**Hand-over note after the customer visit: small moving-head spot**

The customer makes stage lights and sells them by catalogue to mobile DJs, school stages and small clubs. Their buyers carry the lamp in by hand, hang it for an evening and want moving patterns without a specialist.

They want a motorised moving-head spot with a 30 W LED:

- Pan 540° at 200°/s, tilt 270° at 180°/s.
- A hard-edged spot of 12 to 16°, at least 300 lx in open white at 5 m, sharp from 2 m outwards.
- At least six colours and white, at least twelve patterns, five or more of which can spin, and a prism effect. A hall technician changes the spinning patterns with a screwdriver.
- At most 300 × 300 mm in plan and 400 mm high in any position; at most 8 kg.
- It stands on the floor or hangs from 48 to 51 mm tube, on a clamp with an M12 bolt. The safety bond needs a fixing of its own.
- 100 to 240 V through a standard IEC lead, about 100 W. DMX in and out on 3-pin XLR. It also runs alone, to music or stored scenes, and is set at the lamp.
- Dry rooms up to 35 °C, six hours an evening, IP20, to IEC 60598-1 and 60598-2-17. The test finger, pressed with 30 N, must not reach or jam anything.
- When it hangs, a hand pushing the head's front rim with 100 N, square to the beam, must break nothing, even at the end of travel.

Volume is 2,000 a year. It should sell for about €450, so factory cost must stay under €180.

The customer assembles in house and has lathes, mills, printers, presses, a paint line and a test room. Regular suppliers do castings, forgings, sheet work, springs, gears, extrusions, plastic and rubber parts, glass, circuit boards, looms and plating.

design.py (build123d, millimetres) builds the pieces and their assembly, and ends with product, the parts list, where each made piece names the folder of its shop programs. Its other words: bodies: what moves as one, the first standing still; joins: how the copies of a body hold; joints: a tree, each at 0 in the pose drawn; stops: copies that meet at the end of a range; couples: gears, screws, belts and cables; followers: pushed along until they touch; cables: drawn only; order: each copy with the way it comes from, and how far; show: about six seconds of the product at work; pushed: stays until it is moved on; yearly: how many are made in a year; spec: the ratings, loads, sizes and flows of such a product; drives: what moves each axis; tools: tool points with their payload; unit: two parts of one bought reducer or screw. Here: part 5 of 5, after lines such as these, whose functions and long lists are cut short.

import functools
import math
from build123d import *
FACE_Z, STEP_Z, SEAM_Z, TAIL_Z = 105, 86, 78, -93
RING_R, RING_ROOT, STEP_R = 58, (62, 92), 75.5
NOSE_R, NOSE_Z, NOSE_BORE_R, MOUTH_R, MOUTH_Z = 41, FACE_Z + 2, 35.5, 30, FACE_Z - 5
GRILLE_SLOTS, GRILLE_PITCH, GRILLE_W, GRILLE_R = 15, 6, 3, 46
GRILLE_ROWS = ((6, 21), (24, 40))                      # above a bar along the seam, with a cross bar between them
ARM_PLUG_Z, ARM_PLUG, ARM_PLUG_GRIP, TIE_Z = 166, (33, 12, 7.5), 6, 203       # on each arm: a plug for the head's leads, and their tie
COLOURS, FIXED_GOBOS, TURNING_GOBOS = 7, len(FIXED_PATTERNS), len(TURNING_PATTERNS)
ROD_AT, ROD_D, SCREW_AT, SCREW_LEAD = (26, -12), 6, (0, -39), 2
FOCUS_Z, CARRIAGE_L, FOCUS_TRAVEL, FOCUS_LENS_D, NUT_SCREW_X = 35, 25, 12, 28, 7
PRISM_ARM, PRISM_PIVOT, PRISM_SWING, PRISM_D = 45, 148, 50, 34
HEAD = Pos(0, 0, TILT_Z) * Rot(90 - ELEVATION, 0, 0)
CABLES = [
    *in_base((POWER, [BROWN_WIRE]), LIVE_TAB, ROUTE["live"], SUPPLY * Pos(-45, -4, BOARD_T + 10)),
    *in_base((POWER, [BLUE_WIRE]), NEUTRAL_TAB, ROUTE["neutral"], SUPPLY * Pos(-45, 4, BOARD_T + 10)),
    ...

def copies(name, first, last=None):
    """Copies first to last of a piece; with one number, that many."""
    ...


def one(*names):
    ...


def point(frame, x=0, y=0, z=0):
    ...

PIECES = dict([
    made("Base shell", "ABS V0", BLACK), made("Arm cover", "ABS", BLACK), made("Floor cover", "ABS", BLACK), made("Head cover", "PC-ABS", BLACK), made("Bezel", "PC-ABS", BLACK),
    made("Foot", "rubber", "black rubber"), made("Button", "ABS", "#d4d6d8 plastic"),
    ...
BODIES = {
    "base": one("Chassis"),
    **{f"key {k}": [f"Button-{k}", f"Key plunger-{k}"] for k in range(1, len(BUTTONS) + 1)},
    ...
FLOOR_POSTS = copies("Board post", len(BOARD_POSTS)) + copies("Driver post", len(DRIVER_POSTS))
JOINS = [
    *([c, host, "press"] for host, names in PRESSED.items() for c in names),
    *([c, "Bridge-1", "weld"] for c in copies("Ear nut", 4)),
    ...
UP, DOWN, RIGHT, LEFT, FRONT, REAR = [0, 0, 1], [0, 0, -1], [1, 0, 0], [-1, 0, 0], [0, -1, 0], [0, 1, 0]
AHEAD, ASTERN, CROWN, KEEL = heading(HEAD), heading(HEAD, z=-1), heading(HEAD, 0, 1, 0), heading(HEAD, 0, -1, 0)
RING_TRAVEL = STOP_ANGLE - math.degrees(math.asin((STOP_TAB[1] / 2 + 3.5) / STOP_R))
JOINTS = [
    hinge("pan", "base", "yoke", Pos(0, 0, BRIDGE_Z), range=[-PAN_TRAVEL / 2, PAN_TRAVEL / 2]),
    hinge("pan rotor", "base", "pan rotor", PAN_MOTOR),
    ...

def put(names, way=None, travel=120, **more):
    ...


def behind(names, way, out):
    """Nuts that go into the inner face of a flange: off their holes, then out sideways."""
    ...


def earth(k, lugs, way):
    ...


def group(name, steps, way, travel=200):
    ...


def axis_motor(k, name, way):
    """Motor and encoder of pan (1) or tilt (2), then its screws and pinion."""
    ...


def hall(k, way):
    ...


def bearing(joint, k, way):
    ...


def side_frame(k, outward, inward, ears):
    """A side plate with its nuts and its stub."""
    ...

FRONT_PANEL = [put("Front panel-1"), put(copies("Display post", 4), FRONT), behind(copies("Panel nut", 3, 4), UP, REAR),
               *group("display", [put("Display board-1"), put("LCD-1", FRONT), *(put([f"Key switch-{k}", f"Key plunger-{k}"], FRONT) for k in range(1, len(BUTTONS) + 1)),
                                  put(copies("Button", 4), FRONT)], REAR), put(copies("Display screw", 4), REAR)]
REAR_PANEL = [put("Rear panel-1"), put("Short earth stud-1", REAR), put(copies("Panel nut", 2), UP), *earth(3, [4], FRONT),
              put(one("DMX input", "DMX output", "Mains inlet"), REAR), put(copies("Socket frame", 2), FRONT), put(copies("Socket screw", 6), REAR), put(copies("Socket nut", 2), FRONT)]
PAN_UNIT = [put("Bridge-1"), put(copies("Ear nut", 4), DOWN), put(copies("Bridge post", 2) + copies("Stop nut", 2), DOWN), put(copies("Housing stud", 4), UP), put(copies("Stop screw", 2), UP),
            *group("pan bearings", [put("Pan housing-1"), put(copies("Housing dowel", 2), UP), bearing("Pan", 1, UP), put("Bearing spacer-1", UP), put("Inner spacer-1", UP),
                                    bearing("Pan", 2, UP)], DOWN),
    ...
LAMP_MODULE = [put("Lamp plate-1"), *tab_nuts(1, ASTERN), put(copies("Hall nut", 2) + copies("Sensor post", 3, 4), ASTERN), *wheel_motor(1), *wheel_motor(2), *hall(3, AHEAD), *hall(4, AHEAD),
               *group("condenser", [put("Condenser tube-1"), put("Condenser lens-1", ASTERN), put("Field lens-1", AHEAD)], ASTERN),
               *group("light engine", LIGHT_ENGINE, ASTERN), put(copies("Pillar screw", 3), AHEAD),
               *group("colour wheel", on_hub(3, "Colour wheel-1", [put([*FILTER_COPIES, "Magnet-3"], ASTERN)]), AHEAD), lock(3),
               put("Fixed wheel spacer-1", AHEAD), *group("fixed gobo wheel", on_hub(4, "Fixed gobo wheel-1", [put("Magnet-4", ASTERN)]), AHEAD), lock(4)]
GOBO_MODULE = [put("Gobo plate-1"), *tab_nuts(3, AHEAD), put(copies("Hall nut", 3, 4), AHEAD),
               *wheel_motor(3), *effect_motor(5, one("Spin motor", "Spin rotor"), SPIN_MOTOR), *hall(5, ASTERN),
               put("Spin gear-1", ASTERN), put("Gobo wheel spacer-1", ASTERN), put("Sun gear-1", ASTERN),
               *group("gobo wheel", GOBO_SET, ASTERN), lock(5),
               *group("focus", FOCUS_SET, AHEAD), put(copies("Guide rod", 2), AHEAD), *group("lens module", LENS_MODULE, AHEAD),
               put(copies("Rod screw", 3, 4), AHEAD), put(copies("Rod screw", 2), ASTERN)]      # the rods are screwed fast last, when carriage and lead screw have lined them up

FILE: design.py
HEAD_UNIT = [*side_frame(1, RIGHT, LEFT, (KEEL, CROWN)), *axis_motor(2, "Tilt", LEFT),
             *group("lamp module", LAMP_MODULE, CROWN), put(copies("Tab screw", 2), RIGHT),
             *group("gobo module", GOBO_MODULE, AHEAD), put(copies("Tab screw", 3, 4), RIGHT),
             *group("left side", [*side_frame(2, LEFT, RIGHT, (CROWN, KEEL)), put(copies("Sensor post", 2), RIGHT), put("Short earth stud-2", LEFT), *hall(2, LEFT),
                                  put("Stop post-1", LEFT), put("Stop post screw-1", RIGHT), *earth(4, [5], RIGHT)], LEFT),
             put(copies("Tab screw", 5, 8), LEFT), put(copies("Lens plate screw", 4), AHEAD),
             *group("right seat", [put("Tilt seat-1"), bearing("Tilt", 1, LEFT), put("Tilt pulley-1", LEFT), put(copies("Pulley screw", 5, 7), LEFT)], RIGHT),
             *group("left seat", [put("Tilt seat-2"), bearing("Tilt", 2, RIGHT), put(copies("Sector spacer", 3), RIGHT), put("Stop sector-1", RIGHT),
                                  put([*copies("Sector screw", 3), "Magnet-2"], RIGHT)], LEFT),
             put("Tilt circlip-1", RIGHT), put("Tilt circlip-2", LEFT), put("Tilt belt-1", in_place="wound"),      # endless too, laid on over the seat
             put(copies("Head tie", 6), in_place="tied"),      # before it, the leads go in through the stubs, small plugs first; the large plugs stay outside
             put("Head cover-1", CROWN), put(copies("Cover screw", 4), CROWN), put("Head cover-2", KEEL), put(copies("Cover screw", 5, 8), KEEL),
             *group("bezel", [put("Bezel-1"), put("Lens barrel-1", ASTERN), put("Lens cushion-1", ASTERN), put("Front lens-1", ASTERN), put("Lens clamp-1", ASTERN),
                              put(copies("Clamp screw", 3), ASTERN)], AHEAD),
             put(copies("Bezel screw", 4), AHEAD)]
ORDER = [put("Chassis-1"), put("Clamp pocket-1", UP), put([*FLOOR_POSTS, "Earth stud-1"], DOWN), put(copies("Bracket nut", 4) + copies("Foot nut", 4), UP),
         behind(copies("Bridge nut", 4), DOWN, FRONT),
         put(copies("Foot", 4) + one("Hanging bracket", "Safety eye"), DOWN), put(copies("Foot washer", 4), DOWN),
         put(copies("Foot screw", 4) + copies("Bracket screw", 4), DOWN), put(copies("Shell pillar", 4), UP), put(copies("Shell pillar screw", 4), DOWN),
         *earth(1, [1], UP), *earth(2, [2, 3], UP), put("Base fan-1", FRONT), put(copies("Base fan screw", 4), RIGHT),
         put(one("Main board", "Power supply", "LED driver"), UP), put(copies("Board screw", len(FLOOR_POSTS)), UP),
         *group("front panel", FRONT_PANEL, FRONT), *group("rear panel", REAR_PANEL, REAR), put(copies("Panel washer", 4), DOWN), put(copies("Panel screw", 4), DOWN),
         *group("pan unit", PAN_UNIT, UP), put(copies("Bridge screw", 4), UP),
         *group("yoke frame", [put("Yoke frame-1"), put(copies("Floor post", 4), DOWN), behind(copies("Arm post", 2), [-2, 0, 0], UP), behind(copies("Arm post", 3, 4), [2, 0, 0], UP),
                               behind("Short earth stud-3", [3, 0, 0], UP), put("Harness tie-1", RIGHT), put("Harness tie-2", LEFT),
                               put(copies("Heel grommet", 2), in_place="wound")], UP),
         put(copies("Yoke screw", 4), UP), put("Arm socket-1", RIGHT), put("Arm socket-2", LEFT),
         put([*copies("Floor tie", 2), "Loop tie-1"], in_place="tied"),      # before it, the leads of both sockets go through the heels and down the shaft, small plugs first, and into the open base
         put("Floor cover-1", UP, 200), put(copies("Floor screw", 4), UP), put("Base shell-1", FRONT, 160), put("Base shell-2", REAR, 160), put(copies("Shell screw", 8), UP),
         *group("head", HEAD_UNIT, UP), put(copies("Seat screw", 3), RIGHT), put(copies("Seat screw", 4, 6), LEFT),
         *(put(f"Arm plug-{k}", path=[[0, 0, ARM_PLUG_GRIP + 2], [60 * v for v in way]]) for k, way in ((1, RIGHT), (2, LEFT))), *earth(5, [6, 7], LEFT),
         put("Arm cover-1", RIGHT), put("Arm cover-2", LEFT), put(copies("Arm screw", 2), RIGHT), put(copies("Arm screw", 3, 4), LEFT)]


def wheel_drive(joint, k, speed):
    return {"joint": joint, "by": [f"Wheel motor-{k}", f"Wheel rotor-{k}"], "rated": 0.035, "peak": 0.047, "speed": speed}


product = {
    "name": "LED moving-head spot, 30 W",
    "yearly": 2000,
    "pieces": PIECES,
    "bodies": BODIES,
    "joins": JOINS,
    "joints": JOINTS,
    # Pan ends just past 272 degrees to each side, where the lug has dragged the ring to a stop screw; tilt half a degree past its travel, where the post meets the sector.
    "stops": [*({"joint": "prism", "at": end, "between": ["Prism arm-1", "Bezel post-2"]} for end in (-PRISM_SWING, 0)),
              {"joint": "focus", "at": FOCUS_TRAVEL / 2, "between": ["Focus carriage-1", "Lens plate-1"]},
              {"joint": "focus", "at": -FOCUS_TRAVEL / 2, "between": ["Focus carriage-1", "Wheel motor-3"]},
              *({"joint": "stop ring", "at": s * round(RING_TRAVEL, 1), "between": ["Stop ring-1", f"Stop screw-{k}"]} for k, s in ((1, 1), (2, -1)))],
    "couples": [{"follows": "pan rotor", "drive": "pan", "between": ["Pinion-1", "Pan pulley-1"], "belt": "Pan belt-1"},
                {"follows": "tilt rotor", "drive": "tilt", "between": ["Pinion-2", "Tilt pulley-1"], "belt": "Tilt belt-1"},
                {"follows": "spin rotor", "drive": "gobo spin", "ratio": -1, "between": ["Spin gear-1", "Sun gear-1"]},
                {"follows": "focus rotor", "drive": "focus", "ratio": -360 / SCREW_LEAD, "between": ["Lead screw-1", "Lead nut-1"], "unit": True}],
    "followers": [{"joint": "stop ring", "between": ["Stop ring-1", "Pan pulley-1"], "pushed": True},
                  # the holders are planets: the sun's teeth turn them, and they roll round it while the wheel indexes
                  *({"joint": f"gobo {k + 1}", "between": [f"Gobo holder-{k + 1}", "Sun gear-1"], "pushed": True} for k in range(TURNING_GOBOS))],
    # peak: the holding torque at the driver's current, times the gearing. Without current, the focus motor's detent holds the carriage.
    "drives": [{"joint": "pan", "by": ["Pan motor-1", "Pan rotor-1"], "rated": 0.85, "peak": 1.1, "speed": 200},
               {"joint": "tilt", "by": ["Tilt motor-1", "Tilt rotor-1"], "rated": 0.7, "peak": 0.94, "speed": 180},
               wheel_drive("colour", 1, 720), wheel_drive("fixed gobo", 2, 200), wheel_drive("gobo wheel", 3, 260), wheel_drive("prism", 4, 150),
               {"joint": "gobo spin", "by": ["Spin motor-1", "Spin rotor-1"], "rated": 0.035, "peak": 0.047, "speed": 240},
               {"joint": "focus", "by": ["Focus motor-1", "Lead screw-1"], "rated": 30, "peak": 45, "speed": 10}],
    "tools": [{"on": "Front lens-1", "at": point(HEAD, 0, 0, NOSE_Z), "payload_kg": 0}],
    # Rails   mains 100-240 V, 1 A: C14 inlet with fuse T2A in the live core -> power supply (brown, blue); earth -> chassis stud -> stud on the rear panel, and stud on the left arm -> stud in the head.
    #         The coat is masked round the studs; toothed washers bond the front panel.
    #         24 V, 5 A: power supply -> main board (AWG 18, VH plug); 3.4 A at most: LED driver 1.5 A, eight motors 1.7 A, fans and converter 0.2 A.
    #         The main board fuses what leaves it: 2 A to the LED driver; resettable fuses of 0.35 A to the fans and of 0.5 A to the 5 V rail. The motor drivers limit their own current.
    #         5 V, 0.25 A: step-down converter on the main board -> controller, display and its backlight (20 mA), sensors, DMX transceiver.
    #         34 V, 0.9 A: LED driver (24 V, return and PWM by the dimmer lead) -> LED, two cores of AWG 24 up the right arm.
    # Motors  one TMC2226 each (2 A), four cores of AWG 26 (2 A), PH plugs (2 A): pan and tilt 1.15 A; colour, fixed gobo, gobo wheel, gobo spin, focus and prism 0.47 A, and half of that at rest.
    #         Pan and tilt run in up to 1/256 steps, set by UART: 384,000 and 172,800 places over their travel, for 16-bit channels.
    #         Pan stays in the base; colour and prism go up the left arm, the others up the right. Steppers hold by current; there are no brakes.
    # Inputs  leads of AWG 30 to the controller: pan encoder and pan home in the base; tilt encoder and fixed gobo home by the right arm;
    #         tilt home, colour home, gobo home and the LED's thermistor by the left; keys, microphone and LCD by the display lead.
    #         DMX input is looped through to the output; as master, the controller sends on the same pair.
    #         Focus and prism find their zero against a stop.
    # Plugs   on the main board, plugs that fit each other have one pin-out: fans PH 2, home sensors PH 3, motors PH 4; thermistor ZH 2, DMX ZH 3, encoders ZH 4;
    #         LED driver XH 3 (3 A), supply VH 2, display PHD 14.
    # Loom    all leads to the head pass a slack loop under the pan shaft, are tied to the yoke at its mouth, run through a grommet in each heel and part on the arms, at two plugs and the earth stud;
    #         in the head they are tied to the side plates. No mains leaves the base.
    # Fans    base fan and head fan (left arm) on 24 V, behind one switch that the controller pulses.
    #         While the controller is blank, in reset or dead, a pull-up runs both fans and a pull-down on the dimming line keeps the LED off; its watchdog resets it if it hangs.
    #         There is no stop button: pulling the mains lead stops everything.
    "cables": CABLES,
    "order": ORDER,
    "show": [{"light": True, "move": {"pan": -70, "tilt": -30, "colour": 90}, "seconds": 1},
             {"move": {"pan": 210, "tilt": 40, "fixed gobo": 120, "focus": -4}, "seconds": 1.8},
             {"move": {"tilt": 150, "prism": -PRISM_SWING, "fixed gobo": 0, "gobo wheel": 4 * 360 / (TURNING_GOBOS + 1), "focus": 3, "colour": 225}, "seconds": 1.2},
             {"move": {"pan": 0, "tilt": 0, "prism": 0, "gobo spin": 360, "colour": 360}, "seconds": 2}],
    "spec": {"grams": 7000,
             "size": [250, 245, None], "volts": 230, "watts": 100, "ip": 20,
             "loads": [{"on": "Bezel-1", "newtons": 100, "way": KEEL, "at": point(HEAD, 0, RING_R, FACE_Z - 5)},      # a hand that pushes the head
                       {"on": "Head cover-1", "newtons": 30, "way": AHEAD, "at": point(HEAD, GRILLE_PITCH / 2, GRILLE_ROWS[0][0], TAIL_Z)}]},      # the test finger of IEC 60598-1 on the grille
}
